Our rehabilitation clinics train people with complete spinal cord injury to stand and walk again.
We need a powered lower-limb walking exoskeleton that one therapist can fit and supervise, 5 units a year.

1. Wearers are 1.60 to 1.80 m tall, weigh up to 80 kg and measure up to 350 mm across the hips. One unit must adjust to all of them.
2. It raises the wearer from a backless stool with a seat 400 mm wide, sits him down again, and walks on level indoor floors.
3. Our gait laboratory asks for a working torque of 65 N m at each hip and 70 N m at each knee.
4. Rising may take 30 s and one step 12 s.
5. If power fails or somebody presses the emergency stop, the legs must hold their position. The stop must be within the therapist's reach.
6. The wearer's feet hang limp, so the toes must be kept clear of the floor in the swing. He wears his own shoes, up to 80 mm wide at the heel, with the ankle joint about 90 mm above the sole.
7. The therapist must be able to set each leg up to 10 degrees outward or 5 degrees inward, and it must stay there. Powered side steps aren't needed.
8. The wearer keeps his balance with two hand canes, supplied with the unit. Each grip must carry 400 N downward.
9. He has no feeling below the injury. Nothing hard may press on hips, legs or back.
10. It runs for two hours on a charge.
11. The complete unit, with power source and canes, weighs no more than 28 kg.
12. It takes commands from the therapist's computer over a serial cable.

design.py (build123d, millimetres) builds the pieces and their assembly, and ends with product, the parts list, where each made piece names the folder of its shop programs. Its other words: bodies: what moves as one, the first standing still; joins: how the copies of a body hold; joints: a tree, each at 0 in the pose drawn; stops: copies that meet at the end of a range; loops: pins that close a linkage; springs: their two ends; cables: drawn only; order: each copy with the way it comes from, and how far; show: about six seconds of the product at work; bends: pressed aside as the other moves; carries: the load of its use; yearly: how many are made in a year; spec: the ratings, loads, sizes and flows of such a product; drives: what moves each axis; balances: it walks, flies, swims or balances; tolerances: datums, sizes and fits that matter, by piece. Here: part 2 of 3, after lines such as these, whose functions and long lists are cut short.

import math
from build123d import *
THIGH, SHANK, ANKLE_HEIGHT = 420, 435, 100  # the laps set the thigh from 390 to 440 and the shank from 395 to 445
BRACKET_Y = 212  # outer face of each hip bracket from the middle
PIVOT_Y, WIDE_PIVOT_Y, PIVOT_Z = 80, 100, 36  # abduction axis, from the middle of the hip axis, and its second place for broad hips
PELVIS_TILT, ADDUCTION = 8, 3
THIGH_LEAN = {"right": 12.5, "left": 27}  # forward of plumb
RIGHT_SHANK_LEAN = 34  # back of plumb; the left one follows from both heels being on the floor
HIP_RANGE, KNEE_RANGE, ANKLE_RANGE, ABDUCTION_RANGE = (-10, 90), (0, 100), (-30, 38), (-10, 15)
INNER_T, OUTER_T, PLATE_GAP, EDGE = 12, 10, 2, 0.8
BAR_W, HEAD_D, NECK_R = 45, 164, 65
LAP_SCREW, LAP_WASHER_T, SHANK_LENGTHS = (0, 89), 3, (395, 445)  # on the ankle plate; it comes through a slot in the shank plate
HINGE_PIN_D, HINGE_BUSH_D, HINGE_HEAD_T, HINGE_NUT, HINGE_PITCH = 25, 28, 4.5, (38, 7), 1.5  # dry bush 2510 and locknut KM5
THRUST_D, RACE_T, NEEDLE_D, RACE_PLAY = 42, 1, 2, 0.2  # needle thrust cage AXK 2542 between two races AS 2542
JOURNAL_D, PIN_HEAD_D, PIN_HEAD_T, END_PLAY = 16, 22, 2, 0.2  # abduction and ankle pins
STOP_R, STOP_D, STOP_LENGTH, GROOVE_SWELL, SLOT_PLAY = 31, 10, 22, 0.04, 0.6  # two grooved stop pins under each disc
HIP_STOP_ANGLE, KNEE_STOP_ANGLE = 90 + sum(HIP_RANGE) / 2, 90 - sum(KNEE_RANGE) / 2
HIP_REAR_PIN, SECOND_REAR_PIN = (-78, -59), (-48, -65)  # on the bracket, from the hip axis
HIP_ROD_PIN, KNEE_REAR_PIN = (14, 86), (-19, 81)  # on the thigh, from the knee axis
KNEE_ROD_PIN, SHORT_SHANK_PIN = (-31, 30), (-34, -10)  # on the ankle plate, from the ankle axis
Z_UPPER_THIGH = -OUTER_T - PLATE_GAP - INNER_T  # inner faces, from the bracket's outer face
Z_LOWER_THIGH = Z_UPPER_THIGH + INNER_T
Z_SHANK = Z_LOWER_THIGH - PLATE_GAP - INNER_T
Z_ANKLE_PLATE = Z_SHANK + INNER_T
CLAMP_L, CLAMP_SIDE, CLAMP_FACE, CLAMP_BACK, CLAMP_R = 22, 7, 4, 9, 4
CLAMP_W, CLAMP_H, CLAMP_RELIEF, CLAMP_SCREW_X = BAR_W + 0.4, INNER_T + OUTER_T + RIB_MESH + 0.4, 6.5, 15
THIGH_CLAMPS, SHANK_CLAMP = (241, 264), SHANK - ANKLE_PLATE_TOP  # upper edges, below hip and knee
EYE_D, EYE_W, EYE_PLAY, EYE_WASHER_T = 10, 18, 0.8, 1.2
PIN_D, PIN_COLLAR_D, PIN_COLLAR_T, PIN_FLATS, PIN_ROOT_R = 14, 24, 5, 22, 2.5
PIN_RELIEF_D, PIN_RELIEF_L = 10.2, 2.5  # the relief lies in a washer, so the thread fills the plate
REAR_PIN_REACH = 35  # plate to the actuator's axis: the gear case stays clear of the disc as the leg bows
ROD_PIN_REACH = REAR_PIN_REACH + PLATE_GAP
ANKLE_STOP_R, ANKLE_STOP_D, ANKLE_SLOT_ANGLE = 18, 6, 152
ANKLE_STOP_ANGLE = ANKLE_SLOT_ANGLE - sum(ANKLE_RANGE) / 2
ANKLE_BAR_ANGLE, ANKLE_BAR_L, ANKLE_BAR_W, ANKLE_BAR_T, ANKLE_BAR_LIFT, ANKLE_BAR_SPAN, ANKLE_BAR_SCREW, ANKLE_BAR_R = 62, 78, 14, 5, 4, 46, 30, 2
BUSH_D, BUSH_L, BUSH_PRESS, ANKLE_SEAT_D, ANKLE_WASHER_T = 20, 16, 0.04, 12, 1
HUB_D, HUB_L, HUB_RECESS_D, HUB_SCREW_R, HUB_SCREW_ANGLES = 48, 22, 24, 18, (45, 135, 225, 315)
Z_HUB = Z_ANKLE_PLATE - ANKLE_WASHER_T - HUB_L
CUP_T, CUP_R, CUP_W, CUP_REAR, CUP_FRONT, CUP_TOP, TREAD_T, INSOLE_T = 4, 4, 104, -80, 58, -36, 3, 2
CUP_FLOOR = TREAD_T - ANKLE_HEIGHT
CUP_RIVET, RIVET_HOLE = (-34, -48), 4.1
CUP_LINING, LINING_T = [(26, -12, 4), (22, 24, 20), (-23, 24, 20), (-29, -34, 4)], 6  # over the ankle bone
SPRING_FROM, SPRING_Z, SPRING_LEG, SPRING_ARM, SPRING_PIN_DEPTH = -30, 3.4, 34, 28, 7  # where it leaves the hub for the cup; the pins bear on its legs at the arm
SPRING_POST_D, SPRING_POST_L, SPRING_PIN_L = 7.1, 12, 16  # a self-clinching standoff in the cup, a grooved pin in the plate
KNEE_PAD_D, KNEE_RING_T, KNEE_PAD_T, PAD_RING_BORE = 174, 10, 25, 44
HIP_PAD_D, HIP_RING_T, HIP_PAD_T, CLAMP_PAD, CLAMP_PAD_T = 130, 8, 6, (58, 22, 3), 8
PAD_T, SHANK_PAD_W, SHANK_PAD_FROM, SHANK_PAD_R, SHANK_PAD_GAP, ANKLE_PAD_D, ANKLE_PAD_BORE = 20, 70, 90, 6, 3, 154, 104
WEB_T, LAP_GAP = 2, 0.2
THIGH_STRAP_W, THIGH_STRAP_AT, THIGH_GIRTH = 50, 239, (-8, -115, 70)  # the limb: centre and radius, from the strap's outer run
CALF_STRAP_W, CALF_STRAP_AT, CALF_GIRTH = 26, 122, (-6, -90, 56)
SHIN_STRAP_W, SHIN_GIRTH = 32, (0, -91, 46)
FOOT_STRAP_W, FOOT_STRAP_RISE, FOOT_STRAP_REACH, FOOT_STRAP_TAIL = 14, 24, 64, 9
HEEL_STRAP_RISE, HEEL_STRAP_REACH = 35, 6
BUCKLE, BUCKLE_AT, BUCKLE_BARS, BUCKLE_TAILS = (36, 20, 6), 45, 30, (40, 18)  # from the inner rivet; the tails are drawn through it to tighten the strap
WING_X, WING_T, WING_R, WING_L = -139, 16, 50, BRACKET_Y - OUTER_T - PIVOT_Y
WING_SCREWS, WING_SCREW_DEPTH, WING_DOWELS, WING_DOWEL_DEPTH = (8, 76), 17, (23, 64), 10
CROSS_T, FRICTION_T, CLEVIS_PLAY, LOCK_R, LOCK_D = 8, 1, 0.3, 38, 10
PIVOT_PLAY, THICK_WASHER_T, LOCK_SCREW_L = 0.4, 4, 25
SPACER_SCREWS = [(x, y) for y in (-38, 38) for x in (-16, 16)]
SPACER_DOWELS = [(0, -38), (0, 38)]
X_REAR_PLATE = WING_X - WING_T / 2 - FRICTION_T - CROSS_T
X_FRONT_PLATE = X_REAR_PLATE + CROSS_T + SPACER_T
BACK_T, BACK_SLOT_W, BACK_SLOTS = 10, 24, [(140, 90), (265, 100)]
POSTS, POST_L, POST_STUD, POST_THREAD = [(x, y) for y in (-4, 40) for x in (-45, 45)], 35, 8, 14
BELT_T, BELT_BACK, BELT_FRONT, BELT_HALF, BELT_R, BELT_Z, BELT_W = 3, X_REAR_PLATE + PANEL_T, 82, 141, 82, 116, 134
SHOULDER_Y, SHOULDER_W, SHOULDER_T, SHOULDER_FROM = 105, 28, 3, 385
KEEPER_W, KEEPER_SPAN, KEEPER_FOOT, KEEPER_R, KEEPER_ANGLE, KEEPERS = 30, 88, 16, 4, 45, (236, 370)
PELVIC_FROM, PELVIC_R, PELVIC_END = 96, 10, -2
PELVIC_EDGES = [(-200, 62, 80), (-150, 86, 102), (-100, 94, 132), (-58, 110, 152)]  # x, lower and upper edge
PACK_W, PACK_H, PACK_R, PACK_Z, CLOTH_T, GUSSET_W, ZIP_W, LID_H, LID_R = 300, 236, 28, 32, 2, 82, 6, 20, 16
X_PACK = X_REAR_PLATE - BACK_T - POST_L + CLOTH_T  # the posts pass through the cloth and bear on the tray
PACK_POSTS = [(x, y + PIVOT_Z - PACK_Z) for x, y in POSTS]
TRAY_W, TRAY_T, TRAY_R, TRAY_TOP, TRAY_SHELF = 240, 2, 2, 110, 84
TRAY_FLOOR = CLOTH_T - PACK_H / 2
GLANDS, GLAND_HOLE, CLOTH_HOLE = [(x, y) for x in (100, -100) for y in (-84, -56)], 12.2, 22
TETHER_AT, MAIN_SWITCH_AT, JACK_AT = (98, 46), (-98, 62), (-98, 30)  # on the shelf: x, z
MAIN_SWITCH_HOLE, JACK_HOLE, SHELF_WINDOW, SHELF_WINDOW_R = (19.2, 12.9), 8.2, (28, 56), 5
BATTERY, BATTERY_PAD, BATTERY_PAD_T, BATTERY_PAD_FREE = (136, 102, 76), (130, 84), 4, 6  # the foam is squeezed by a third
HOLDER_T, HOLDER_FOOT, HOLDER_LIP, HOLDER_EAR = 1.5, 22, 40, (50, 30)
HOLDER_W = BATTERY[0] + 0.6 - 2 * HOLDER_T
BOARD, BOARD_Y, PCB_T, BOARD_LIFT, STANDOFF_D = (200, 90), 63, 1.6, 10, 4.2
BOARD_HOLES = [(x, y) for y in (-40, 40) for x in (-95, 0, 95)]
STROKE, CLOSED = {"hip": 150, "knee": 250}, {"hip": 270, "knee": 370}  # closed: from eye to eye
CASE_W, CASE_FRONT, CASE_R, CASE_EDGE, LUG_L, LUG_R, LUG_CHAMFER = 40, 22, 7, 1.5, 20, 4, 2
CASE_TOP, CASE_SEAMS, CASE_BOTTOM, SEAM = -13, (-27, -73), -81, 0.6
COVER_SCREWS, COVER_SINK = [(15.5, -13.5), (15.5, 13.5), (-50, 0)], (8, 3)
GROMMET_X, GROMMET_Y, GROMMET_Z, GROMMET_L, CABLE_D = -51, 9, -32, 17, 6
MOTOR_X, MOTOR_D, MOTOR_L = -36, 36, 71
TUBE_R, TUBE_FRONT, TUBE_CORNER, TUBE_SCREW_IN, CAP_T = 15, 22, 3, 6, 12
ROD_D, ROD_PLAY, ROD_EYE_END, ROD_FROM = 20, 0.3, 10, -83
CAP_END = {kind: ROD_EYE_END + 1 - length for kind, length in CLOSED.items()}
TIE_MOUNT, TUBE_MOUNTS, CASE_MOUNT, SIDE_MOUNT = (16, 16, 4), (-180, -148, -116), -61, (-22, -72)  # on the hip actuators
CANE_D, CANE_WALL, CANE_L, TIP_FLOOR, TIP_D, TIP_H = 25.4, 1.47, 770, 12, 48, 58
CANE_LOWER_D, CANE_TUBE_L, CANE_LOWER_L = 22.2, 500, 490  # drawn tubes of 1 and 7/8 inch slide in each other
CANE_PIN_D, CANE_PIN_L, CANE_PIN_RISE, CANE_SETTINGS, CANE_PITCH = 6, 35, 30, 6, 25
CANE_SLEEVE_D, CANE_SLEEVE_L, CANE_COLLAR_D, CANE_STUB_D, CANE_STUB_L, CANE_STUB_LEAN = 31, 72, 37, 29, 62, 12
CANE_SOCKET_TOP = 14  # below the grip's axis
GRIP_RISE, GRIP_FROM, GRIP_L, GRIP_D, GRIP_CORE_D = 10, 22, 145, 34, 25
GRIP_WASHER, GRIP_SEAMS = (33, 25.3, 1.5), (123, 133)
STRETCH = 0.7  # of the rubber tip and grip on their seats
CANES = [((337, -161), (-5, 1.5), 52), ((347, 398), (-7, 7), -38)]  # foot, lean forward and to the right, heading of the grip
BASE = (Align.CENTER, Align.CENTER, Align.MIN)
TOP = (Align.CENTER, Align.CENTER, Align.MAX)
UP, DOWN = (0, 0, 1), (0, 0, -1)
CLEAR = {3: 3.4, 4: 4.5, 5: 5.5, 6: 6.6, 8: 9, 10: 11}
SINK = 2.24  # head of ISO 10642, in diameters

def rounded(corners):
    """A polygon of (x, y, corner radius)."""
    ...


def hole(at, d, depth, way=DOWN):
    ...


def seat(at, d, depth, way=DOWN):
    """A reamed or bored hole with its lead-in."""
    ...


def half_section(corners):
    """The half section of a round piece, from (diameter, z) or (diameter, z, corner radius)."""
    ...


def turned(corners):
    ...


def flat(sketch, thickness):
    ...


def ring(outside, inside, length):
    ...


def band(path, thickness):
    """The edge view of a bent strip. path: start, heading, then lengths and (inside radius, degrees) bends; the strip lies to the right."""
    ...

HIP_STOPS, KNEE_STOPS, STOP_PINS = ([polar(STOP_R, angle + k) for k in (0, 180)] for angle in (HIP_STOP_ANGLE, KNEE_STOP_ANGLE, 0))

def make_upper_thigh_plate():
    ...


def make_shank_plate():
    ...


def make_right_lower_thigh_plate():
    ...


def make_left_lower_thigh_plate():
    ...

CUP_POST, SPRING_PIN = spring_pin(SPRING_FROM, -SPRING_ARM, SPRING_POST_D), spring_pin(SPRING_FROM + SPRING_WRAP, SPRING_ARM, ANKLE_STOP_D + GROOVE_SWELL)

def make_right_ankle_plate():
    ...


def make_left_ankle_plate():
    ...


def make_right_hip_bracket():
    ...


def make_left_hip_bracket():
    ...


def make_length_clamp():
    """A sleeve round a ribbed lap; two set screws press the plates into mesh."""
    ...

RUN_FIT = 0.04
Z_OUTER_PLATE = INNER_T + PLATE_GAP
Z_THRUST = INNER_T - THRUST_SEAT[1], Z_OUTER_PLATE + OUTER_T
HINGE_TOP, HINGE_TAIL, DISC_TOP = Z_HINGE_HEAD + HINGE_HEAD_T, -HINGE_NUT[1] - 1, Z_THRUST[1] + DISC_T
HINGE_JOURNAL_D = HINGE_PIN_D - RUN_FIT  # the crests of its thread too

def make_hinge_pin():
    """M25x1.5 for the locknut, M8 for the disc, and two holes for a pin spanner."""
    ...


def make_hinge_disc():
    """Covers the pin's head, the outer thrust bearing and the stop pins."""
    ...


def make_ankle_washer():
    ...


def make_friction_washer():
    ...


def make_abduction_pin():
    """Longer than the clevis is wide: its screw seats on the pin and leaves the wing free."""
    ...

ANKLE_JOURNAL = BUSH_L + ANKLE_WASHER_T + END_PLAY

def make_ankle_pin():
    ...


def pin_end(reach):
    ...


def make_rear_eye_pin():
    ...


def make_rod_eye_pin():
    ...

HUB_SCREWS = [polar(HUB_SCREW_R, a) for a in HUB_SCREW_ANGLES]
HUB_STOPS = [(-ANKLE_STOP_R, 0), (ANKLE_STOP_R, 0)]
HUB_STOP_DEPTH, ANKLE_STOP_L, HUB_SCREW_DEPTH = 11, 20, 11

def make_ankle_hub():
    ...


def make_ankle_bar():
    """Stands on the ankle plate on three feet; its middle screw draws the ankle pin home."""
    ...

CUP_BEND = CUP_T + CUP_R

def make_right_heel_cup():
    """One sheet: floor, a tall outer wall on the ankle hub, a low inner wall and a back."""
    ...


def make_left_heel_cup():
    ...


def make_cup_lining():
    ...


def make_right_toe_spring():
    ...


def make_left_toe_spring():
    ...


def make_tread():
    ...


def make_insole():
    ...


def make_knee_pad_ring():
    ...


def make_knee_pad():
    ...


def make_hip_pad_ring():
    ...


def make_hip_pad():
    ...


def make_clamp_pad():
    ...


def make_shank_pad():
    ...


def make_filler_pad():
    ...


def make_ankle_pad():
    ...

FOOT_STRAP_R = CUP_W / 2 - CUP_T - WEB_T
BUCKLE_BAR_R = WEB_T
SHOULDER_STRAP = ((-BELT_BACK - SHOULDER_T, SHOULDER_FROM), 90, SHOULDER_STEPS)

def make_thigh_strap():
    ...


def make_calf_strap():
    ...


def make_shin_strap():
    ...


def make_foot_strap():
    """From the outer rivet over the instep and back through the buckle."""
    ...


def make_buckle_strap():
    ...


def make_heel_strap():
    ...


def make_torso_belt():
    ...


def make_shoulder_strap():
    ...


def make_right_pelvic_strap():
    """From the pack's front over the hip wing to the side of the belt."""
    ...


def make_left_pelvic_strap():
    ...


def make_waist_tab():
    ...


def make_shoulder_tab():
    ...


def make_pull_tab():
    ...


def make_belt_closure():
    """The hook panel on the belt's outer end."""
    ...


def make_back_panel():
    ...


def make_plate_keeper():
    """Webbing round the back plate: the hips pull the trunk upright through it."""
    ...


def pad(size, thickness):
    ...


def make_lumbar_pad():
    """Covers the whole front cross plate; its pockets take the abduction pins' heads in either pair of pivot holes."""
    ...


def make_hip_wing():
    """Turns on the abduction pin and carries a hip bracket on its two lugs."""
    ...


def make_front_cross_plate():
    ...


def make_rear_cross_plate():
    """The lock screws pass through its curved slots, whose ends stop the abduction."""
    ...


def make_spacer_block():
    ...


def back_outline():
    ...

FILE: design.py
def make_back_plate():
    """Takes the torque of both hips to the trunk: 58 MPa at 2 x 65 N m, 175 MPa with both actuators at their trip current."""
    with BuildPart() as p:
        extrude(back_outline(), BACK_T)
        for places, d in ((SPACER_SCREWS, CLEAR[6]), (POSTS, 6)):
            for at in places:
                hole((*at, BACK_T), d, BACK_T)
    return p.part


# ================================================================ pack
def make_pack_front():
    with BuildPart() as p:
        with BuildSketch():
            RectangleRounded(PACK_W + 3, PACK_H + 3, PACK_R + 1.5)
            with Locations(*PACK_POSTS, *GLANDS):
                Circle(CLOTH_HOLE / 2, mode=Mode.SUBTRACT)
        extrude(amount=CLOTH_T)
    return p.part


GUSSET_CORNER, GUSSET_SEAM = (PACK_R - CLOTH_T, 90), 0.2
GUSSET_HALF_TOP = PACK_W / 2 - PACK_R - GUSSET_SEAM / 2
GUSSET = ((-GUSSET_SEAM / 2, PACK_H / 2 - CLOTH_T), 180, [GUSSET_HALF_TOP, GUSSET_CORNER, PACK_H - 2 * PACK_R, GUSSET_CORNER, PACK_W - 2 * PACK_R, GUSSET_CORNER, PACK_H - 2 * PACK_R, GUSSET_CORNER, GUSSET_HALF_TOP])
GUSSET_WINDOWS = [(x, TETHER_AT[1] - CLOTH_T) for x in (TETHER_AT[0], JACK_AT[0])]


def make_pack_gusset():
    with BuildPart() as p:
        extrude(band(GUSSET, CLOTH_T), GUSSET_W, dir=UP)
        with BuildSketch(Plane.XZ.offset(PACK_H / 2)):
            with Locations(*GUSSET_WINDOWS):
                RectangleRounded(*SHELF_WINDOW, SHELF_WINDOW_R)
        extrude(amount=-CLOTH_T, mode=Mode.SUBTRACT)
    return p.part


def lid_form(inset):
    with BuildPart() as p:
        with BuildSketch():
            RectangleRounded(PACK_W - 2 * inset, PACK_H - 2 * inset, PACK_R - inset)
        extrude(amount=LID_H - inset)
        fillet(p.faces().sort_by(Axis.Z)[-1].edges(), LID_R - inset)
    return p.part


def make_pack_lid():
    with BuildPart() as p:
        add(lid_form(0))
        add(lid_form(CLOTH_T), mode=Mode.SUBTRACT)
    return p.part


def make_zip():
    with BuildPart() as p:
        with BuildSketch():
            RectangleRounded(PACK_W + 2, PACK_H + 2, PACK_R + 1)
            RectangleRounded(PACK_W - 2 * CLOTH_T, PACK_H - 2 * CLOTH_T, PACK_R - CLOTH_T, mode=Mode.SUBTRACT)
        extrude(amount=ZIP_W)
    return p.part


SIDE_VIEW = Plane((0, 0, 0), x_dir=(0, 0, 1), z_dir=(-1, 0, 0))  # across the pack: rearward, up
TRAY = ((CLOTH_T + TRAY_T, TRAY_TOP), -90, [TRAY_TOP - TRAY_FLOOR - TRAY_T - TRAY_R, (TRAY_R, 90), TRAY_SHELF - CLOTH_T - TRAY_T - TRAY_R])
TRAY_STANDOFFS = [(x, y + BOARD_Y) for x, y in BOARD_HOLES]
TRAY_HOLES, SHELF_HOLES = [(PACK_POSTS, CLEAR[6]), (GLANDS, GLAND_HOLE), (TRAY_STANDOFFS, STANDOFF_D)], [(TETHER_AT, GLAND_HOLE), (JACK_AT, JACK_HOLE)]


def make_pack_tray():
    """Wall for the board and the glands, shelf for the battery."""
    with BuildPart() as p:
        extrude(SIDE_VIEW * band(TRAY, TRAY_T), TRAY_W / 2, both=True)
        for places, d in TRAY_HOLES:
            for at in places:
                hole((*at, CLOTH_T), d, TRAY_T, UP)
        with BuildSketch(Plane.XZ.offset(-TRAY_FLOOR)):
            for at, d in SHELF_HOLES:
                with Locations(at):
                    Circle(d / 2)
            with Locations(MAIN_SWITCH_AT):
                Rectangle(*MAIN_SWITCH_HOLE)
        extrude(amount=-TRAY_T, mode=Mode.SUBTRACT)
    return p.part


TRAY_FACE = CLOTH_T + TRAY_T
BATTERY_TOP, BATTERY_BACK = TRAY_FLOOR + TRAY_T + BATTERY[1], TRAY_FACE + BATTERY_PAD_T + BATTERY[2]
HOLDER = ((TRAY_FACE + HOLDER_T, BATTERY_TOP + 2 * HOLDER_T + HOLDER_FOOT), -90,
          [HOLDER_FOOT, (HOLDER_T, 90), BATTERY_BACK - TRAY_FACE - 3 * HOLDER_T, (HOLDER_T, -90), HOLDER_LIP])


def make_battery_holder():
    with BuildPart() as p:
        extrude(SIDE_VIEW * band(HOLDER, HOLDER_T), HOLDER_W / 2, both=True)
        ear = band(((-HOLDER_W / 2, BATTERY_TOP), 180, [(HOLDER_T, 90), HOLDER_EAR[1]]), HOLDER_T)
        for side in (ear, ear.mirror(Plane.YZ)):
            extrude(Pos(0, 0, (TRAY_FACE + BATTERY_BACK) / 2) * side, HOLDER_EAR[0] / 2, both=True)
        for at in PACK_POSTS[:2]:
            hole((*at, TRAY_FACE), CLEAR[6], HOLDER_T, UP)
    return p.part


def make_battery_pad():
    return pad((*BATTERY_PAD, 6), BATTERY_PAD_FREE)


def make_controller_board():
    with BuildPart() as p:
        with BuildSketch():
            Rectangle(*BOARD)
            with Locations(*BOARD_HOLES):
                Circle(1.6, mode=Mode.SUBTRACT)
        extrude(amount=PCB_T)
    return p.part


# ================================================================ canes
CANE_TUBE_FROM = CANE_L - CANE_SOCKET_TOP - CANE_TUBE_L  # drawn at the lowest setting
CANE_PIN_Z = CANE_TUBE_FROM + CANE_PIN_RISE


def drilled_tube(d, length, heights):
    """The pin holes lie across the grip, where its load doesn't stretch the tube."""
    with BuildPart() as p:
        add(ring(d, d - 2 * CANE_WALL, length))
        for z in heights:
            hole((0, -d, z), CANE_PIN_D, 2 * d, (0, 1, 0))
    return p.part


def make_cane_tube():
    return drilled_tube(CANE_D, CANE_TUBE_L, [CANE_PIN_RISE])


def make_cane_lower_tube():
    return drilled_tube(CANE_LOWER_D, CANE_LOWER_L, [CANE_PIN_Z - TIP_FLOOR + k * CANE_PITCH for k in range(CANE_SETTINGS)])


GRIP_AXIS = Rot(0, 90 - GRIP_RISE, 0)


def make_cane_head():
    """A sleeve on the tube, a collar, the open stub for a forearm rest and the grip's core."""
    with BuildPart() as p:
        revolve(half_section([(0, -CANE_SLEEVE_L), (CANE_SLEEVE_D - 1, -CANE_SLEEVE_L), (CANE_SLEEVE_D, -14, 10), (CANE_COLLAR_D, -7, 6), (CANE_COLLAR_D, 5, 6), (CANE_STUB_D - 4, 14), (0, 14)]), Axis.Z)
        with Locations(Rot(0, -CANE_STUB_LEAN, 0)):
            Cylinder(CANE_STUB_D / 2, CANE_STUB_L, align=BASE)
            with Locations((0, 0, 22)):
                Cylinder(CANE_STUB_D / 2 - 3, CANE_STUB_L, align=BASE, mode=Mode.SUBTRACT)
        with Locations(GRIP_AXIS):
            Cylinder(GRIP_CORE_D / 2 + 2.5, GRIP_FROM - GRIP_WASHER[2], align=BASE)
            Cylinder(GRIP_CORE_D / 2, GRIP_FROM + GRIP_L - 3, align=BASE)
            with Locations((0, 0, GRIP_FROM + GRIP_L - 40)):
                Cylinder(GRIP_CORE_D / 2 - 4, 40, align=BASE, mode=Mode.SUBTRACT)
        hole((0, 0, -CANE_SLEEVE_L), CANE_D + 0.3, CANE_SLEEVE_L - CANE_SOCKET_TOP, UP)
    return p.part


# ================================================================ bought parts
def socket(size, top, depth):
    with BuildSketch(Plane.XY.offset(top)) as s:
        RegularPolygon(size / 2, 6, major_radius=False)
    extrude(s.sketch, -depth, mode=Mode.SUBTRACT)


def shank(d, length):
    return [(d, 0.1 * d - length), (0.8 * d, -length), (0, -length)]


def make_countersunk_screw(d, length):
    with BuildPart() as p:
        revolve(half_section([(0, 0), (SINK * d, 0), (d, -(SINK - 1) * d / 2), *shank(d, length)]), Axis.Z)
        socket({3: 2, 4: 2.5, 5: 3, 6: 4, 8: 5}[d], 0, 0.44 * d)
    return p.part


def make_button_screw(d, length):
    head, high = {3: 5.7, 4: 7.6, 5: 9.5, 6: 10.5, 8: 14}[d], 0.55 * d
    with BuildPart() as p:
        revolve(half_section([(0, high), (0.4 * head, high), (0.9 * head, 0.5 * high, 0.4 * d), (head, 0.15 * high), (head, 0), (d, 0), *shank(d, length)]), Axis.Z)
        socket({3: 2, 4: 2.5, 5: 3, 6: 4, 8: 5}[d], high, 0.35 * d)
    return p.part


def make_pan_screw(d=3, length=6, head=5.6, high=2.4):
    with BuildPart() as p:
        revolve(half_section([(0, high), (0.6 * head, high), (head, 0.45 * high), (head, 0), (d, 0), *shank(d, length)]), Axis.Z)
        with Locations((0, 0, high)):
            for angle in (0, 90):
                Box(0.5 * head, 0.22 * d, high / 2, rotation=(0, 0, angle), align=TOP, mode=Mode.SUBTRACT)
    return p.part


def make_set_screw(d, length):
    with BuildPart() as p:
        revolve(half_section([(0, 0), (d, 0), *shank(d, length)]), Axis.Z)
        socket(d / 2, 0, 0.65 * d)
    return p.part


def make_dowel(d, length):
    return turned([(0, 0), (0.8 * d, 0), (d, 0.1 * d), (d, length - 0.1 * d), (0.8 * d, length), (0, length)])


def make_rivet(d, grip):
    return turned([(0, 0.6 * d), (1.3 * d, 0.5 * d, 0.5 * d), (1.75 * d, 0), (d, 0), (d, -grip), (1.75 * d, -grip), (1.3 * d, -grip - 0.5 * d, 0.5 * d), (0, -grip - 0.6 * d)])


def make_nut(d, flats, high):
    with BuildPart() as p:
        with BuildSketch():
            RegularPolygon(flats / 2, 6, major_radius=False)
            Circle(d / 2, mode=Mode.SUBTRACT)
        extrude(amount=high)
    return p.part


def make_pack_post():
    with BuildPart() as p:
        with BuildSketch():
            RegularPolygon(6.5, 6, major_radius=False)
        extrude(amount=POST_L)
        Cylinder(3, POST_STUD, align=TOP)
        hole((0, 0, POST_L), 6, POST_THREAD)
    return p.part


def make_hexagon_screw(d, length, flats, high):
    with BuildPart() as p:
        with BuildSketch():
            RegularPolygon(flats / 2, 6, major_radius=False)
        extrude(amount=high)
        revolve(half_section([(0, 0), (d, 0), *shank(d, length)]), Axis.Z)
    return p.part


def make_gland():
    with BuildPart() as p:
        revolve(half_section([(6, -8), (12, -8), (12, 5.5), (16.7, 5.5), (16.7, 17), (12, 22), (6, 22)]), Axis.Z)
        add(make_nut(12, 15, 3.5))
    return p.part


def make_main_switch():
    with BuildPart() as p:
        Box(19, 12.7, 11, align=TOP)
        with GridLocations(7, 0, 2, 1):
            Box(0.8, 4.8, 17.1, align=TOP)
        Box(21, 15, 2, align=BASE)
        extrude(Plane.XZ * rounded([(-8.3, 2, 0), (8.3, 2, 0), (8.3, 3.1, 0), (-8.3, 5.1, 0)]), 5, both=True)
    return p.part


def make_charge_jack():
    return turned([(0, -13), (6.5, -13), (6.5, -8), (8, -8), (8, 0), (10, 0), (10, 2), (5.5, 2), (5.5, -6), (0, -6)])


def block(size, radius, align=BASE):
    with BuildPart() as p:
        Box(*size, align=align)
        fillet(p.edges(), radius)
    return p.part


def make_tie_mount():
    with BuildPart() as p:
        Box(*TIE_MOUNT[:2], 1.5, align=BASE)
        Box(10, 10, TIE_MOUNT[2], align=BASE)
        with Locations((0, 0, 2.2)):
            Box(4, 10, 1.2, mode=Mode.SUBTRACT)
    return p.part


def make_cable_tie():
    """Through a mount's slot and loosely round the cable, which slides in it."""
    loop = lambda half, low, high, r: Plane.YZ * rounded([(-half, low, r / 8), (half, low, r / 8), (half, high, r), (-half, high, r)])
    with BuildPart() as p:
        extrude(loop(6.2, 1.8, 11.8, 5.8), 1.25, both=True)
        extrude(loop(5.2, 2.8, 10.8, 4.8), 1.25, both=True, mode=Mode.SUBTRACT)
    return p.part


def make_line_plug():
    with BuildPart() as p:
        add(block((26, 20, 34), 2, TOP))
        with Locations((0, 0, -8)):
            Box(34, 8, 12, align=TOP)
    return p.part


def make_stop_switch():
    with BuildPart() as p:
        add(block((18, 16, 28), 1, TOP))
        with GridLocations(10, 0, 2, 1):
            Box(1, 6, 8, align=BASE)
        Cylinder(6, 40, align=TOP)
        Cylinder(2.5, 56, align=TOP)
    return p.part


def make_switch_guard():
    with BuildPart() as p:
        extrude(Plane.XZ * rounded([(-11, -30, 0), (-11, -50, 3), (-4, -76, 4), (14, -76, 4), (22, -36, 4), (22, -30, 0)]), 9, both=True)
        with Locations((0, 0, -33)):
            Box(15, 14, 26, align=TOP, mode=Mode.SUBTRACT)
        hole((0, 0, -30), 12, 4)
    return p.part


def make_locknut():
    """KM5: four slots for a hook spanner."""
    d, high = HINGE_NUT
    with BuildPart() as p:
        revolve(half_section([(HINGE_JOURNAL_D, 0), (d - 6, 0), (d, 1.5), (d, high), (HINGE_JOURNAL_D, high)]), Axis.Z)
        with PolarLocations(d / 2, 4):
            Box(4, 5, high, align=BASE, mode=Mode.SUBTRACT)
    return p.part


def make_buckle():
    length, width, high = BUCKLE
    with BuildPart() as p:
        add(block((length, high, width), 1, Align.CENTER))
        with GridLocations(BUCKLE_BARS, 0, 2, 1):
            Box(4 * BUCKLE_BAR_R + 1, high, FOOT_STRAP_W + 1, mode=Mode.SUBTRACT)
            Cylinder(BUCKLE_BAR_R, FOOT_STRAP_W + 1)
        with Locations((0, 0, -width / 2), (0, 0, width / 2)):
            Box(9, high, 4, mode=Mode.SUBTRACT)
    return p.part


def case_outline(inset=0):
    half, front, corner = CASE_W / 2 - inset, CASE_FRONT - inset, CASE_R - inset
    with BuildSketch() as s:
        add(rounded([(MOTOR_X, -half, 0), (front, -half, corner), (front, half, corner), (MOTOR_X, half, 0)]))
        with Locations((MOTOR_X, 0)):
            Circle(half)
    return s.sketch


def make_actuator_case():
    """Cover with the rear eye and three screws, gear case, base and the cable's grommet."""
    with BuildPart() as p:
        extrude(Pos(0, 0, CASE_BOTTOM) * case_outline(), CASE_TOP - CASE_BOTTOM)
        fillet(p.faces().sort_by(Axis.Z)[-1].edges(), CASE_EDGE)
        for z in CASE_SEAMS:
            extrude(Pos(0, 0, z) * (case_outline() - case_outline(SEAM)), SEAM / 2, both=True, mode=Mode.SUBTRACT)
        with BuildSketch(Plane.XY.offset(CASE_TOP)):
            RectangleRounded(LUG_L, EYE_W, LUG_R)
        extrude(amount=LUG_L / 2 - CASE_TOP)
        chamfer(p.faces().sort_by(Axis.Z)[-1].edges(), LUG_CHAMFER)
        seat((0, -EYE_W / 2, 0), EYE_D, EYE_W, (0, 1, 0))
        for at in COVER_SCREWS:
            hole((*at, CASE_TOP), *COVER_SINK)
            add(Pos(*at, CASE_TOP - COVER_SINK[1]) * make_pan_screw(4, 1, 7, 2.8))
        with Locations(Pos(GROMMET_X, GROMMET_Y, GROMMET_Z) * Rot(0, -90, 0)):
            Cone(4.4, 3.6, GROMMET_L, align=BASE)
            Cylinder(CABLE_D / 2, GROMMET_L, align=BASE, mode=Mode.SUBTRACT)
    return p.part


def make_actuator_motor():
    return turned([(0, 0), (MOTOR_D, 0), (MOTOR_D, 12 - MOTOR_L), (MOTOR_D - 0.8, 11.6 - MOTOR_L), (MOTOR_D, 11.2 - MOTOR_L), (MOTOR_D, -MOTOR_L, 2.5), (0, -MOTOR_L)])


def tube_outline():
    with BuildSketch() as s:
        add(rounded([(0, -TUBE_R, 0), (TUBE_FRONT, -TUBE_R, TUBE_CORNER), (TUBE_FRONT, TUBE_R, TUBE_CORNER), (0, TUBE_R, 0)]))
        Circle(TUBE_R)
        Circle((ROD_D + ROD_PLAY) / 2, mode=Mode.SUBTRACT)
    return s.sketch


def make_actuator_tube(kind):
    end = CAP_END[kind] + CAP_T
    with BuildPart() as p:
        extrude(Pos(0, 0, end) * tube_outline(), CASE_BOTTOM - end)
        for z in (CASE_BOTTOM - TUBE_SCREW_IN, end + TUBE_SCREW_IN):
            add(Pos(TUBE_FRONT, 0, z) * Rot(0, 90, 0) * make_pan_screw(length=1))
    return p.part


def make_actuator_cap():
    return flat(tube_outline(), CAP_T)


def make_actuator_rod(kind):
    """About its eye."""
    with BuildPart() as p:
        revolve(half_section([(0, -ROD_EYE_END), (ROD_D - 3, -ROD_EYE_END), (ROD_D, 1.5 - ROD_EYE_END), (ROD_D, CLOSED[kind] + ROD_FROM), (0, CLOSED[kind] + ROD_FROM)]), Axis.Z)
        with GridLocations(0, EYE_W + 4, 1, 2):
            Box(ROD_D, 4, 2 * ROD_EYE_END, mode=Mode.SUBTRACT)
        seat((0, -EYE_W / 2, 0), EYE_D, EYE_W, (0, 1, 0))
    return p.part


def make_cane_tip():
    return turned([(0, 0), (TIP_D - 4, 0, 3), (TIP_D, 22, 2), (TIP_D - 7, 24, 2), (CANE_LOWER_D + 5, TIP_H, 1), (CANE_LOWER_D - STRETCH, TIP_H), (CANE_LOWER_D - STRETCH, TIP_FLOOR), (0, TIP_FLOOR)])


def make_cane_pin():
    d = CANE_PIN_D - RUN_FIT
    return turned([(0, 5), (12, 5, 1.5), (12, 0), (d, 0), *shank(d, CANE_PIN_L)])


def make_cane_grip():
    with BuildPart() as p:
        revolve(half_section([(GRIP_CORE_D - STRETCH, 0), (GRIP_D - 3, 0, 1), (GRIP_D - 3, 20, 60), (GRIP_D + 1, GRIP_L / 2, 300), (GRIP_D - 3, GRIP_L - 25, 60), (GRIP_D - 2, GRIP_L, 5),
                              (15, GRIP_L), (15, GRIP_L - 3), (GRIP_CORE_D - STRETCH, GRIP_L - 3)]), Axis.Z)
        for z in GRIP_SEAMS:
            add(Pos(0, 0, z) * ring(GRIP_D + 2, GRIP_D - 4, SEAM), mode=Mode.SUBTRACT)
    return p.part


# ================================================================ where everything stands
FLIP = Rot(180, 0, 0)


def spot(frame, at=(0, 0, 0)):
    return [round(v, 4) for v in (frame * Pos(*at)).position]


def way(frame, along=UP):
    return [round(v, 6) for v in ((frame * Pos(*along)).position - frame.position).normalized()]


def facing(origin, x, z):
    return Plane(origin, x_dir=x, z_dir=z).location


def cosine(angle):
    return math.cos(math.radians(angle))


def span(kind, flexion):
    """From eye to eye of an actuator."""
    rear, (x, y), link, turn = (HIP_REAR_PIN, HIP_ROD_PIN, THIGH, flexion) if kind == "hip" else (KNEE_REAR_PIN, KNEE_ROD_PIN, SHANK, -flexion)
    return (Vector(x, y - link).rotate(Axis.Z, turn) - Vector(rear)).length


def lever(kind, flexion):
    return abs(span(kind, flexion + 0.5) - span(kind, flexion - 0.5)) / math.radians(1)

class Leg:
    """Frames of one leg. In those of its plates y is up the limb, z outward, and forward is +x on the right, -x on the left."""

    def __init__(self, name, pelvis):
        self.name, self.side = name, -1 if name == "right" else 1
        self.hand, self.Name = -self.side, name.capitalize()
        drop = THIGH * (cosine(THIGH_LEAN["right"]) - cosine(THIGH_LEAN[name])) + SHANK * cosine(RIGHT_SHANK_LEAN)
        self.dorsiflexion = math.degrees(math.acos(drop / SHANK))
        self.hip_flexion, self.knee_flexion = THIGH_LEAN[name] + PELVIS_TILT, THIGH_LEAN[name] + self.dorsiflexion
        self.turn = Rot(0, 90 + 90 * self.side, 0)
        pivot = pelvis * Pos(0, self.side * PIVOT_Y, PIVOT_Z) * Rot(self.hand * ADDUCTION, 0, 0)
        self.wing = pivot * facing((WING_X, 0, 0), (0, self.side, 0), (self.side, 0, 0))
        self.pivot = pivot * facing((0, 0, 0), (0, self.side, 0), (0, 0, 1))
        self.behind = pivot * facing((X_REAR_PLATE, self.side * LOCK_R, 0), (0, 0, 1), (-1, 0, 0))
        self.bracket = pivot * Pos(0, self.side * (BRACKET_Y - PIVOT_Y), -PIVOT_Z) * Rot(90, 0, 0) * self.turn
        self.thigh = self.bracket * Rot(0, 0, self.hand * self.hip_flexion)
        self.knee = self.thigh * Pos(0, -THIGH)
        self.shank = self.knee * Rot(0, 0, -self.hand * self.knee_flexion)
        self.ankle = self.shank * Pos(0, -SHANK)
        self.foot = self.ankle * Rot(0, 0, self.hand * self.dorsiflexion)
        self.cup = self.foot * Pos(0, 0, Z_HUB)
        self.sole = self.cup * self.at(((CUP_FRONT + CUP_REAR) / 2, CUP_FLOOR), -CUP_W / 2) * Rot(90, 0, 0)
        self.hub = self.cup * self.towards(ANKLE_STOP_ANGLE)
        self.instep, self.heel = (self.round_link(self.cup * self.at(CUP_RIVET) * Rot(0, 0, self.hand * angle), -FOOT_STRAP_W / 2, -CUP_W / 2, FOOT_STRAP_W) for angle in (FOOT_STRAP_RISE, 180 - HEEL_STRAP_RISE))
        self.bar = self.ankle * Pos(0, 0, Z_ANKLE_PLATE + OUTER_T) * self.towards(ANKLE_BAR_ANGLE)
        self.hinges = [self.thigh * Pos(0, 0, Z_UPPER_THIGH), self.shank * Pos(0, 0, Z_SHANK)]
        self.stops = [self.bracket * Pos(0, 0, Z_UPPER_THIGH + INNER_T) * self.towards(HIP_STOP_ANGLE), self.knee * Pos(0, 0, Z_SHANK + INNER_T) * self.towards(KNEE_STOP_ANGLE)]
        self.rear_pins = [self.bracket * self.at(HIP_REAR_PIN), self.knee * self.at(KNEE_REAR_PIN, Z_LOWER_THIGH + OUTER_T)]
        self.rod_pins = [self.knee * self.at(HIP_ROD_PIN, Z_LOWER_THIGH + OUTER_T), self.ankle * self.at(KNEE_ROD_PIN, Z_ANKLE_PLATE + OUTER_T)]
        self.clamps = [*(self.round_link(self.thigh, top, Z_LOWER_THIGH + OUTER_T, CLAMP_L) for top in THIGH_CLAMPS), self.round_link(self.shank, SHANK_CLAMP, Z_ANKLE_PLATE + OUTER_T, CLAMP_L)]

    def at(self, point, z=0):
        return Pos(self.hand * point[0], point[1], z)

    def towards(self, angle):
        return Rot(0, 0, angle if self.hand > 0 else 180 - angle)

    def round_link(self, link, top, z, width):
        return link * Pos(0, -top - width / 2, z) * Rot(90, 0, 0) * self.turn * Pos(0, 0, -width / 2)


class Actuator:
    def __init__(self, leg, kind):
        k = kind == "knee"
        self.leg, self.kind, self.name = leg, kind, f"{leg.name} {kind}"
        rear, rod_end = (leg.rear_pins[k] * Pos(0, 0, REAR_PIN_REACH)).position, (leg.rod_pins[k] * Pos(0, 0, ROD_PIN_REACH)).position
        across = Vector(way(leg.bracket)) * leg.side
        self.case = facing(rear, across.cross(rear - rod_end), rear - rod_end)
        self.flexion, self.range = ((leg.hip_flexion, HIP_RANGE), (leg.knee_flexion, KNEE_RANGE))[k]
        self.eye = self.case * Pos(0, 0, -span(kind, self.flexion))
        self.cap = self.case * Pos(0, 0, CAP_END[kind])
        self.ties = [*(self.front(TUBE_FRONT, z) for z in TUBE_MOUNTS), self.case * Pos(SIDE_MOUNT[0], leg.side * CASE_W / 2, SIDE_MOUNT[1]) * Rot(-90 * leg.side, 0, 0)]

    def front(self, x, z):
        return self.case * Pos(x, 0, z) * Rot(0, 90, 0)


TREAD_EDGE = (0, (CUP_W - 2 * CUP_BEND) / 2, TREAD_T)
HIP_HEIGHT = -spot(Leg("right", Rot(0, PELVIS_TILT, 0)).sole, TREAD_EDGE)[2]
PELVIS = Pos(0, 0, HIP_HEIGHT) * Rot(0, PELVIS_TILT, 0)
LEGS = RIGHT, LEFT = Leg("right", PELVIS), Leg("left", PELVIS)
ACTUATORS = [Actuator(leg, kind) for leg in LEGS for kind in ("hip", "knee")]
HIP_ACTUATORS, KNEE_ACTUATORS = ACTUATORS[::2], ACTUATORS[1::2]
HINGES, STOPS, CLAMPS = ([f for leg in LEGS for f in getattr(leg, frames)] for frames in ("hinges", "stops", "clamps"))
PIN_FEET = [pins[k] for leg in LEGS for k in (0, 1) for pins in (leg.rear_pins, leg.rod_pins)]
PIN_ENDS = [f * Pos(0, 0, PIN_RELIEF_L + pin_end(reach)) for f, reach in zip(PIN_FEET, [REAR_PIN_REACH, ROD_PIN_REACH] * len(ACTUATORS))]


def forward(x, z=PIVOT_Z):
    return PELVIS * facing((x, 0, z), (0, 1, 0), (1, 0, 0))


def rearward(x, z=PIVOT_Z):
    return PELVIS * facing((x, 0, z), (0, -1, 0), (-1, 0, 0))


PACK = rearward(X_PACK, PACK_Z)
CONTROLLER = PACK * Pos(0, BOARD_Y, CLOTH_T + BOARD_LIFT)
GLAND_PLACES = [*(PACK * Pos(*at, CLOTH_T) * FLIP for at in GLANDS), PACK * Pos(TETHER_AT[0], TRAY_FLOOR, TETHER_AT[1]) * Rot(90, 0, 0)]
SHOULDERS = [PELVIS * facing((0, y - SHOULDER_W / 2, 0), (-1, 0, 0), (0, 1, 0)) for y in (-SHOULDER_Y, SHOULDER_Y)]
SHOULDER_TAB_LAP = 16


def path_end(path):
    """The frame at the end of a strip: x along it, z out of its inner face."""
    frame = Pos(*path[0]) * Rot(0, 0, path[1])
    for step in path[2]:
        frame *= Pos(0, step[0]) * Rot(0, 0, step[1]) * Pos(0, -step[0]) if isinstance(step, tuple) else Pos(step, 0)
    return frame * Rot(-90, 0, 0)


LINE_PLUGS = [PELVIS * Pos(-198, leg.side * 200, -172) * Rot(0, -PELVIS_TILT, 0) for leg in LEGS]
HIP_PLUGS = [PELVIS * facing((-166, leg.side * 190, -56), (1, 0, 0), (0, leg.side, 0)) for leg in LEGS]
TETHER_END = PELVIS * Pos(-380, -200, -292) * Rot(0, 72, 0)
STOP_SWITCH = PELVIS * Pos(-208, -200, -338) * Rot(0, -PELVIS_TILT - 12, 0)
BRACKET_MOUNTS = [((WING_X - 1, 25), 0), ((WING_X - 1, 60), 0), ((-36, 87), -30), ((-21.5, 78.5), -30)]
CANE_FEET = [Pos(*foot, (TIP_D / 2 - 4.5) * math.sin(math.radians(math.hypot(*lean)))) * Rot(lean[1], lean[0], 0) * Rot(0, 0, heading) for foot, lean, heading in CANES]

if __name__ == "__main__":
    upper_thigh, shank_plate, clamp, wing = make_upper_thigh_plate(), make_shank_plate(), make_length_clamp(), make_hip_wing()
    hinge_pin, hinge_disc, locknut, hinge_bush = make_hinge_pin(), make_hinge_disc(), make_locknut(), ring(HINGE_BUSH_D + BUSH_PRESS, HINGE_PIN_D + RUN_FIT, OUTER_T)
    race, needle_cage = ring(THRUST_D, HINGE_PIN_D + RUN_FIT, RACE_T), ring(THRUST_D, HINGE_PIN_D + RACE_PLAY, NEEDLE_D)
    rear_eye_pin, rod_eye_pin, abduction_pin, friction_washer = make_rear_eye_pin(), make_rod_eye_pin(), make_abduction_pin(), make_friction_washer()
    ankle_pin, ankle_hub, ankle_bar, ankle_washer, tread, insole = make_ankle_pin(), make_ankle_hub(), make_ankle_bar(), make_ankle_washer(), make_tread(), make_insole()
    knee_ring, knee_pad, shank_pad, filler_pad, ankle_pad = make_knee_pad_ring(), make_knee_pad(), make_shank_pad(), make_filler_pad(), make_ankle_pad()
    hip_ring, hip_pad, clamp_pad, cup_lining = make_hip_pad_ring(), make_hip_pad(), make_clamp_pad(), make_cup_lining()
    buckle_strap, heel_strap, buckle, spring_post = make_buckle_strap(), make_heel_strap(), make_buckle(), ring(SPRING_POST_D, 4, SPRING_POST_L)
    thigh_strap, calf_strap, shin_strap, foot_strap, shoulder_strap = make_thigh_strap(), make_calf_strap(), make_shin_strap(), make_foot_strap(), make_shoulder_strap()
    waist_tab, shoulder_tab, pull_tab = make_waist_tab(), make_shoulder_tab(), make_pull_tab()
    actuator_case, actuator_motor, actuator_cap = make_actuator_case(), make_actuator_motor(), make_actuator_cap()
    hip_tube, hip_rod, knee_tube, knee_rod = make_actuator_tube("hip"), make_actuator_rod("hip"), make_actuator_tube("knee"), make_actuator_rod("knee")
    cane_tube, cane_head, cane_grip, cane_tip = make_cane_tube(), make_cane_head(), make_cane_grip(), make_cane_tip()
    cane_lower_tube, cane_pin = make_cane_lower_tube(), make_cane_pin()
    bush, lock_screw, post, gland, gland_nut = ring(BUSH_D + BUSH_PRESS, JOURNAL_D, BUSH_L), make_hexagon_screw(LOCK_D, LOCK_SCREW_L, 16, 6.4), make_pack_post(), make_gland(), make_nut(12, 18, 6)
    tie_mount, line_plug, standoff, rivet = make_tie_mount(), make_line_plug(), ring(STANDOFF_D, 3, BOARD_LIFT), make_rivet(4, CUP_T + 2 * WEB_T)
    wide_m5, thick_m6, thick_m8, thick_m10 = ring(15, 5.3, EYE_WASHER_T), ring(17, 6.4, LAP_WASHER_T), ring(21, 8.4, THICK_WASHER_T), ring(25, 10.5, THICK_WASHER_T)
    pin_washer, set_m6, cable_tie, keeper = ring(PIN_COLLAR_D, 13, PIN_RELIEF_L), make_set_screw(6, 10), make_cable_tie(), make_plate_keeper()
    sunk = {size: make_countersunk_screw(*size) for size in ((5, 12), (5, 16), (6, 16), (8, 16))}
    button = {size: make_button_screw(*size) for size in ((5, 10), (6, 12), (6, 25), (8, 16))}
    dowel, pan_m3, grip_washer = {size: make_dowel(*size) for size in ((6, 16), (6, 32))}, make_pan_screw(), ring(*GRIP_WASHER)
    stop_pin, ankle_stop_pin, leg_pin = make_dowel(STOP_D + GROOVE_SWELL, STOP_LENGTH), make_dowel(ANKLE_STOP_D + GROOVE_SWELL, ANKLE_STOP_L), make_dowel(ANKLE_STOP_D + GROOVE_SWELL, SPRING_PIN_L)

    assembly = Compound(children=[
        forward(X_REAR_PLATE) * make_rear_cross_plate(),  # Rear cross plate-1
        forward(X_REAR_PLATE + CROSS_T) * make_spacer_block(),  # Spacer block-1
        forward(X_FRONT_PLATE) * make_front_cross_plate(),  # Front cross plate-1
        rearward(X_REAR_PLATE) * make_back_plate(),  # Back plate-1
        *[forward(X_REAR_PLATE + 1) * Pos(*at) * dowel[6, 32] for at in SPACER_DOWELS],  # Spacer dowel
        *[forward(X_FRONT_PLATE + CROSS_T) * Pos(*at) * sunk[6, 16] for at in SPACER_SCREWS],  # Front plate screw
        *[rearward(X_REAR_PLATE - BACK_T) * Pos(*at) * button[6, 25] for at in SPACER_SCREWS],  # Back plate screw
        forward(X_FRONT_PLATE + CROSS_T) * make_lumbar_pad(),  # Lumbar pad-1
        *[rearward(X_FRONT_PLATE + CROSS_T) * Pos(leg.hand * PIVOT_Y, 0) * abduction_pin for leg in LEGS],  # Abduction pin
        *[rearward(X_REAR_PLATE - PIVOT_PLAY) * Pos(leg.hand * PIVOT_Y, 0) * thick_m8 for leg in LEGS],  # Pivot washer
        *[rearward(X_REAR_PLATE - PIVOT_PLAY - THICK_WASHER_T) * Pos(leg.hand * PIVOT_Y, 0) * button[8, 16] for leg in LEGS],  # Pivot screw with thread lock
        *[leg.wing * Pos(0, 0, -WING_T / 2) * wing for leg in LEGS],  # Hip wing
        *[leg.wing * Pos(0, 0, -BUSH_L / 2) * bush for leg in LEGS],  # Wing bush
        *[leg.wing * turn * Pos(0, 0, WING_T / 2) * friction_washer for leg in LEGS for turn in (FLIP if leg.side > 0 else Pos(), Pos() if leg.side > 0 else FLIP)],  # Friction washer
        *[leg.behind * thick_m10 for leg in LEGS],  # Lock washer
        *[leg.behind * Pos(0, 0, THICK_WASHER_T) * lock_screw for leg in LEGS],  # Abduction lock screw
        RIGHT.bracket * Pos(0, 0, -OUTER_T) * make_right_hip_bracket(),  # Right hip bracket-1
        LEFT.bracket * Pos(0, 0, -OUTER_T) * make_left_hip_bracket(),  # Left hip bracket-1
        *[leg.bracket * leg.at((WING_X, y), -OUTER_T - 9.5) * dowel[6, 16] for leg in LEGS for y in WING_DOWELS],  # Bracket dowel
        *[leg.bracket * leg.at((WING_X, y)) * button[6, 25] for leg in LEGS for y in WING_SCREWS],  # Bracket screw
        *[leg.bracket * leg.at(at) * leg.towards(angle) * tie_mount for leg in LEGS for at, angle in BRACKET_MOUNTS],  # Bracket tie mount

        *[leg.hinges[0] * upper_thigh for leg in LEGS],  # Upper thigh plate
        RIGHT.knee * Pos(0, 0, Z_LOWER_THIGH) * make_right_lower_thigh_plate(),  # Right lower thigh plate-1
        LEFT.knee * Pos(0, 0, Z_LOWER_THIGH) * make_left_lower_thigh_plate(),  # Left lower thigh plate-1
        *[leg.hinges[1] * shank_plate for leg in LEGS],  # Shank plate
        RIGHT.ankle * Pos(0, 0, Z_ANKLE_PLATE) * make_right_ankle_plate(),  # Right ankle plate-1
        LEFT.ankle * Pos(0, 0, Z_ANKLE_PLATE) * make_left_ankle_plate(),  # Left ankle plate-1
        *[f * clamp for f in CLAMPS],  # Length clamp
        *[f * Pos(x, -INNER_T - OUTER_T - 10, CLAMP_L / 2) * Rot(90, 0, 0) * set_m6 for f in CLAMPS for x in (-CLAMP_SCREW_X, CLAMP_SCREW_X)],  # Clamp screw
        *[leg.ankle * Pos(*LAP_SCREW, Z_SHANK) * FLIP * thick_m6 for leg in LEGS],  # Lap washer
        *[leg.ankle * Pos(*LAP_SCREW, Z_SHANK - LAP_WASHER_T) * FLIP * button[6, 25] for leg in LEGS],  # Lap screw
        *[f * hinge_pin for f in HINGES],  # Hinge pin
        *[f * Pos(0, 0, Z_OUTER_PLATE) * hinge_bush for f in HINGES],  # Hinge bush
        *[f * Pos(0, 0, z + dz) * race for f in HINGES for z in Z_THRUST for dz in (0, RACE_T + NEEDLE_D)],  # Thrust race
        *[f * Pos(0, 0, z + RACE_T) * needle_cage for f in HINGES for z in Z_THRUST],  # Needle thrust bearing
        *[f * Pos(0, 0, -HINGE_NUT[1]) * locknut for f in HINGES],  # Hinge nut with thread lock
        *[f * hinge_disc for f in HINGES],  # Hinge disc
        *[f * Pos(0, 0, DISC_TOP) * sunk[8, 16] for f in HINGES],  # Disc screw with thread lock
        *[f * Pos(*at, PLATE_GAP + OUTER_T - STOP_LENGTH) * stop_pin for f in STOPS for at in STOP_PINS],  # Stop pin
        *[f * pin_washer for f in PIN_FEET],  # Pin washer
        *[f * Pos(0, 0, PIN_RELIEF_L) * rear_eye_pin for leg in LEGS for f in leg.rear_pins],  # Rear eye pin
        *[f * Pos(0, 0, PIN_RELIEF_L) * rod_eye_pin for leg in LEGS for f in leg.rod_pins],  # Rod eye pin
        *[f * wide_m5 for f in PIN_ENDS],  # Eye washer
        *[f * Pos(0, 0, EYE_WASHER_T) * button[5, 10] for f in PIN_ENDS],  # Eye screw with thread lock

        *[leg.ankle * Pos(0, 0, Z_ANKLE_PLATE - ANKLE_JOURNAL) * ankle_pin for leg in LEGS],  # Ankle pin
        *[leg.bar * ankle_bar for leg in LEGS],  # Ankle bar
        *[leg.bar * Pos(k * ANKLE_BAR_SCREW, 0, ANKLE_BAR_LIFT + ANKLE_BAR_T) * sunk[5, 16] for leg in LEGS for k in (-1, 0, 1)],  # Ankle bar screw with thread lock
        *[leg.hub * ankle_hub for leg in LEGS],  # Ankle hub
        *[leg.hub * Pos(0, 0, HUB_L - BUSH_L) * bush for leg in LEGS],  # Ankle bush
        *[leg.hub * Pos(0, 0, HUB_L) * ankle_washer for leg in LEGS],  # Ankle washer
        *[leg.hub * Pos(*at, HUB_L - HUB_STOP_DEPTH) * ankle_stop_pin for leg in LEGS for at in HUB_STOPS],  # Ankle stop pin
        RIGHT.cup * make_right_heel_cup(),  # Right heel cup-1
        LEFT.cup * make_left_heel_cup(),  # Left heel cup-1
        *[leg.hub * Pos(*at, -CUP_T) * FLIP * sunk[5, 12] for leg in LEGS for at in HUB_SCREWS],  # Cup screw
        *[leg.cup * Pos(0, 0, -CUP_T - LINING_T / 2) * leg.turn * Pos(0, 0, -LINING_T / 2) * cup_lining for leg in LEGS],  # Cup lining
        RIGHT.cup * make_right_toe_spring(),  # Right toe spring-1
        LEFT.cup * make_left_toe_spring(),  # Left toe spring-1
        *[leg.cup * leg.at(CUP_POST, -CUP_T) * spring_post for leg in LEGS],  # Spring post
        *[leg.ankle * leg.at(SPRING_PIN, Z_ANKLE_PLATE + SPRING_PIN_DEPTH - SPRING_PIN_L) * leg_pin for leg in LEGS],  # Spring pin
        *[leg.sole * tread for leg in LEGS],  # Tread
        *[leg.sole * FLIP * Pos(0, 0, CUP_T) * insole for leg in LEGS],  # Insole
        *[leg.instep * foot_strap for leg in LEGS],  # Foot strap
        *[leg.instep * buckle_strap for leg in LEGS],  # Buckle strap
        *[leg.instep * Pos(BUCKLE_AT, -FOOT_STRAP_R - WEB_T - BUCKLE_BAR_R, FOOT_STRAP_W / 2) * buckle for leg in LEGS],  # Foot buckle
        *[leg.heel * heel_strap for leg in LEGS],  # Heel strap
        *[leg.cup * leg.at(CUP_RIVET, z) * rivet for leg in LEGS for z in (0, CUP_T + 2 * WEB_T - CUP_W)],  # Strap rivet

        *[leg.hinges[0] * FLIP * hip_ring for leg in LEGS],  # Hip pad ring
        *[leg.hinges[0] * FLIP * Pos(0, 0, HIP_RING_T) * hip_pad for leg in LEGS],  # Hip pad
        *[f * Pos(0, -CLAMP_H - CLAMP_BACK, CLAMP_L / 2) * Rot(90, 0, 0) * clamp_pad for f in CLAMPS],  # Clamp pad
        *[leg.hinges[1] * FLIP * knee_ring for leg in LEGS],  # Knee pad ring
        *[leg.hinges[1] * FLIP * Pos(0, 0, KNEE_RING_T) * knee_pad for leg in LEGS],  # Knee pad
        *[leg.hinges[1] * Pos(0, 0, -PAD_T) * shank_pad for leg in LEGS],  # Shank pad
        *[leg.hinges[1] * Pos(0, 0, -PAD_T) * filler_pad for leg in LEGS],  # Filler pad
        *[leg.ankle * Pos(0, 0, Z_ANKLE_PLATE - PAD_T) * ankle_pad for leg in LEGS],  # Ankle pad
        *[leg.round_link(leg.thigh, THIGH_STRAP_AT, Z_LOWER_THIGH + OUTER_T + CLAMP_FACE, THIGH_STRAP_W) * thigh_strap for leg in LEGS],  # Thigh strap
        RIGHT.round_link(RIGHT.shank, CALF_STRAP_AT, Z_SHANK + INNER_T, CALF_STRAP_W) * calf_strap,  # Right calf strap-1
        LEFT.round_link(LEFT.shank, CALF_STRAP_AT, Z_SHANK + INNER_T, CALF_STRAP_W) * calf_strap,  # Left calf strap-1
        RIGHT.round_link(RIGHT.shank, SHANK_CLAMP, Z_ANKLE_PLATE + OUTER_T + CLAMP_FACE, SHIN_STRAP_W) * shin_strap,  # Right shin strap-1
        LEFT.round_link(LEFT.shank, SHANK_CLAMP, Z_ANKLE_PLATE + OUTER_T + CLAMP_FACE, SHIN_STRAP_W) * shin_strap,  # Left shin strap-1
        RIGHT.shank * Pos(-BAR_W / 2, -CALF_STRAP_AT - CALF_STRAP_W / 2, Z_SHANK + INNER_T + WEB_T) * pull_tab,  # Pull tab-1

        forward(X_REAR_PLATE, 0) * make_back_panel(),  # Back panel-1
        *[PELVIS * facing((X_REAR_PLATE, 0, z), (0, 1, 0), UP) * keeper for z in KEEPERS],  # Plate keeper
        PELVIS * Pos(0, 0, BELT_Z) * make_torso_belt(),  # Torso belt-1
        forward(BELT_FRONT + BELT_T + LAP_GAP, BELT_Z + BELT_W / 2) * make_belt_closure(),  # Belt closure-1
        *[f * shoulder_strap for f in SHOULDERS],  # Shoulder strap
        *[f * Pos(0, 0, SHOULDER_W / 2) * path_end(SHOULDER_STRAP) * Pos(-SHOULDER_TAB_LAP, 0) * shoulder_tab for f in SHOULDERS],  # Shoulder tab
        PELVIS * make_right_pelvic_strap(),  # Right pelvic strap-1
        PELVIS * Rot(0, 0, 180) * make_left_pelvic_strap(),  # Left pelvic strap-1
        *[PELVIS * facing((PELVIC_END, leg.side * (BELT_HALF + WEB_T), sum(PELVIC_EDGES[-1][1:]) / 2), (-1, 0, 0), (0, leg.side, 0)) * waist_tab for leg in LEGS],  # Waist tab

        *[rearward(X_REAR_PLATE - BACK_T) * Pos(*at) * post for at in POSTS],  # Pack post
        PACK * make_pack_front(),  # Pack front-1
        PACK * Pos(0, 0, CLOTH_T) * make_pack_gusset(),  # Pack gusset-1
        PACK * Pos(0, 0, CLOTH_T + GUSSET_W) * make_zip(),  # Pack zip-1
        PACK * Pos(0, 0, CLOTH_T + GUSSET_W + ZIP_W) * make_pack_lid(),  # Pack lid-1
        PACK * make_pack_tray(),  # Pack tray-1
        *[PACK * Pos(*at, TRAY_FACE + HOLDER_T * (k < 2)) * button[6, 12] for k, at in enumerate(PACK_POSTS)],  # Tray screw
        PACK * Pos(0, BATTERY_TOP - BATTERY[1] / 2, TRAY_FACE) * make_battery_pad(),  # Battery pad-1
        PACK * Pos(0, BATTERY_TOP - BATTERY[1] / 2, TRAY_FACE + BATTERY_PAD_T) * block(BATTERY, 4),  # Battery-1
        PACK * make_battery_holder(),  # Battery holder-1
        *[PACK * Pos(*at, CLOTH_T) * standoff for at in TRAY_STANDOFFS],  # Board standoff
        CONTROLLER * make_controller_board(),  # Controller board-1
        *[CONTROLLER * Pos(*at, PCB_T) * pan_m3 for at in BOARD_HOLES],  # Board screw
        *[f * gland for f in GLAND_PLACES],  # Cable gland
        *[f * Pos(0, 0, -TRAY_T - 6) * gland_nut for f in GLAND_PLACES],  # Gland nut
        PACK * Pos(MAIN_SWITCH_AT[0], TRAY_FLOOR, MAIN_SWITCH_AT[1]) * Rot(90, 0, 0) * make_main_switch(),  # Main switch-1
        PACK * Pos(JACK_AT[0], TRAY_FLOOR, JACK_AT[1]) * Rot(90, 0, 0) * make_charge_jack(),  # Charge jack-1
        PACK * Pos(JACK_AT[0], TRAY_FLOOR + TRAY_T + 4, JACK_AT[1]) * Rot(90, 0, 0) * make_nut(8, 13, 4),  # Jack nut-1
        *[f * line_plug for f in LINE_PLUGS + HIP_PLUGS],  # Line plug
        TETHER_END * line_plug,  # Tether plug-1
        STOP_SWITCH * make_stop_switch(),  # Emergency stop switch-1
        STOP_SWITCH * make_switch_guard(),  # Stop switch guard-1

        *[a.case * actuator_case for a in HIP_ACTUATORS],  # Hip actuator case
        *[a.case * Pos(MOTOR_X, 0, CASE_BOTTOM) * actuator_motor for a in HIP_ACTUATORS],  # Hip actuator motor
        *[a.case * hip_tube for a in HIP_ACTUATORS],  # Hip actuator tube
        *[a.cap * actuator_cap for a in HIP_ACTUATORS],  # Hip actuator cap
        *[a.eye * hip_rod for a in HIP_ACTUATORS],  # Hip actuator rod
        *[a.case * actuator_case for a in KNEE_ACTUATORS],  # Knee actuator case
        *[a.case * Pos(MOTOR_X, 0, CASE_BOTTOM) * actuator_motor for a in KNEE_ACTUATORS],  # Knee actuator motor
        *[a.case * knee_tube for a in KNEE_ACTUATORS],  # Knee actuator tube
        *[a.cap * actuator_cap for a in KNEE_ACTUATORS],  # Knee actuator cap
        *[a.eye * knee_rod for a in KNEE_ACTUATORS],  # Knee actuator rod
        *[f * tie_mount for a in HIP_ACTUATORS for f in (*a.ties, a.front(CASE_FRONT, CASE_MOUNT))],  # Actuator tie mount
        *[f * cable_tie for a in HIP_ACTUATORS for f in a.ties],  # Cable tie

        *[f * cane_tip for f in CANE_FEET],  # Cane tip
        *[f * Pos(0, 0, CANE_TUBE_FROM) * cane_tube for f in CANE_FEET],  # Cane tube
        *[f * Pos(0, 0, TIP_FLOOR) * cane_lower_tube for f in CANE_FEET],  # Cane lower tube
        *[f * Pos(0, -CANE_D / 2, CANE_PIN_Z) * Rot(90, 0, 0) * cane_pin for f in CANE_FEET],  # Cane pin
        *[f * Pos(0, 0, CANE_L) * cane_head for f in CANE_FEET],  # Cane head
        *[f * Pos(0, 0, CANE_L) * GRIP_AXIS * Pos(0, 0, GRIP_FROM - GRIP_WASHER[2]) * grip_washer for f in CANE_FEET],  # Grip washer
        *[f * Pos(0, 0, CANE_L) * GRIP_AXIS * Pos(0, 0, GRIP_FROM) * cane_grip for f in CANE_FEET],  # Cane grip
    ])


# ================================================================ the product
ALU, SHEET, BRIGHT, GREY = "aluminium 6061-T6", "aluminium 5052-H32", "aluminium", "#8b8b8d paint"
BLACK_CLOTH, GREY_CLOTH, WHITE_CLOTH, NAVY_CLOTH, BLACK_FOAM = "#121212 fabric", "#8a8c8b fabric", "#efedee fabric", "#1b2150 fabric", "#171717 fabric"
CREAM, BLACK, CASE_FINISH = "#e4dc8e plastic", "black plastic", "#a5a5a3 paint"


def made(name, material, finish, folder=None, **more):
    return {name: {"folder": folder or name.lower().replace(" ", "_"), "material": material, "finish": finish, **more}}
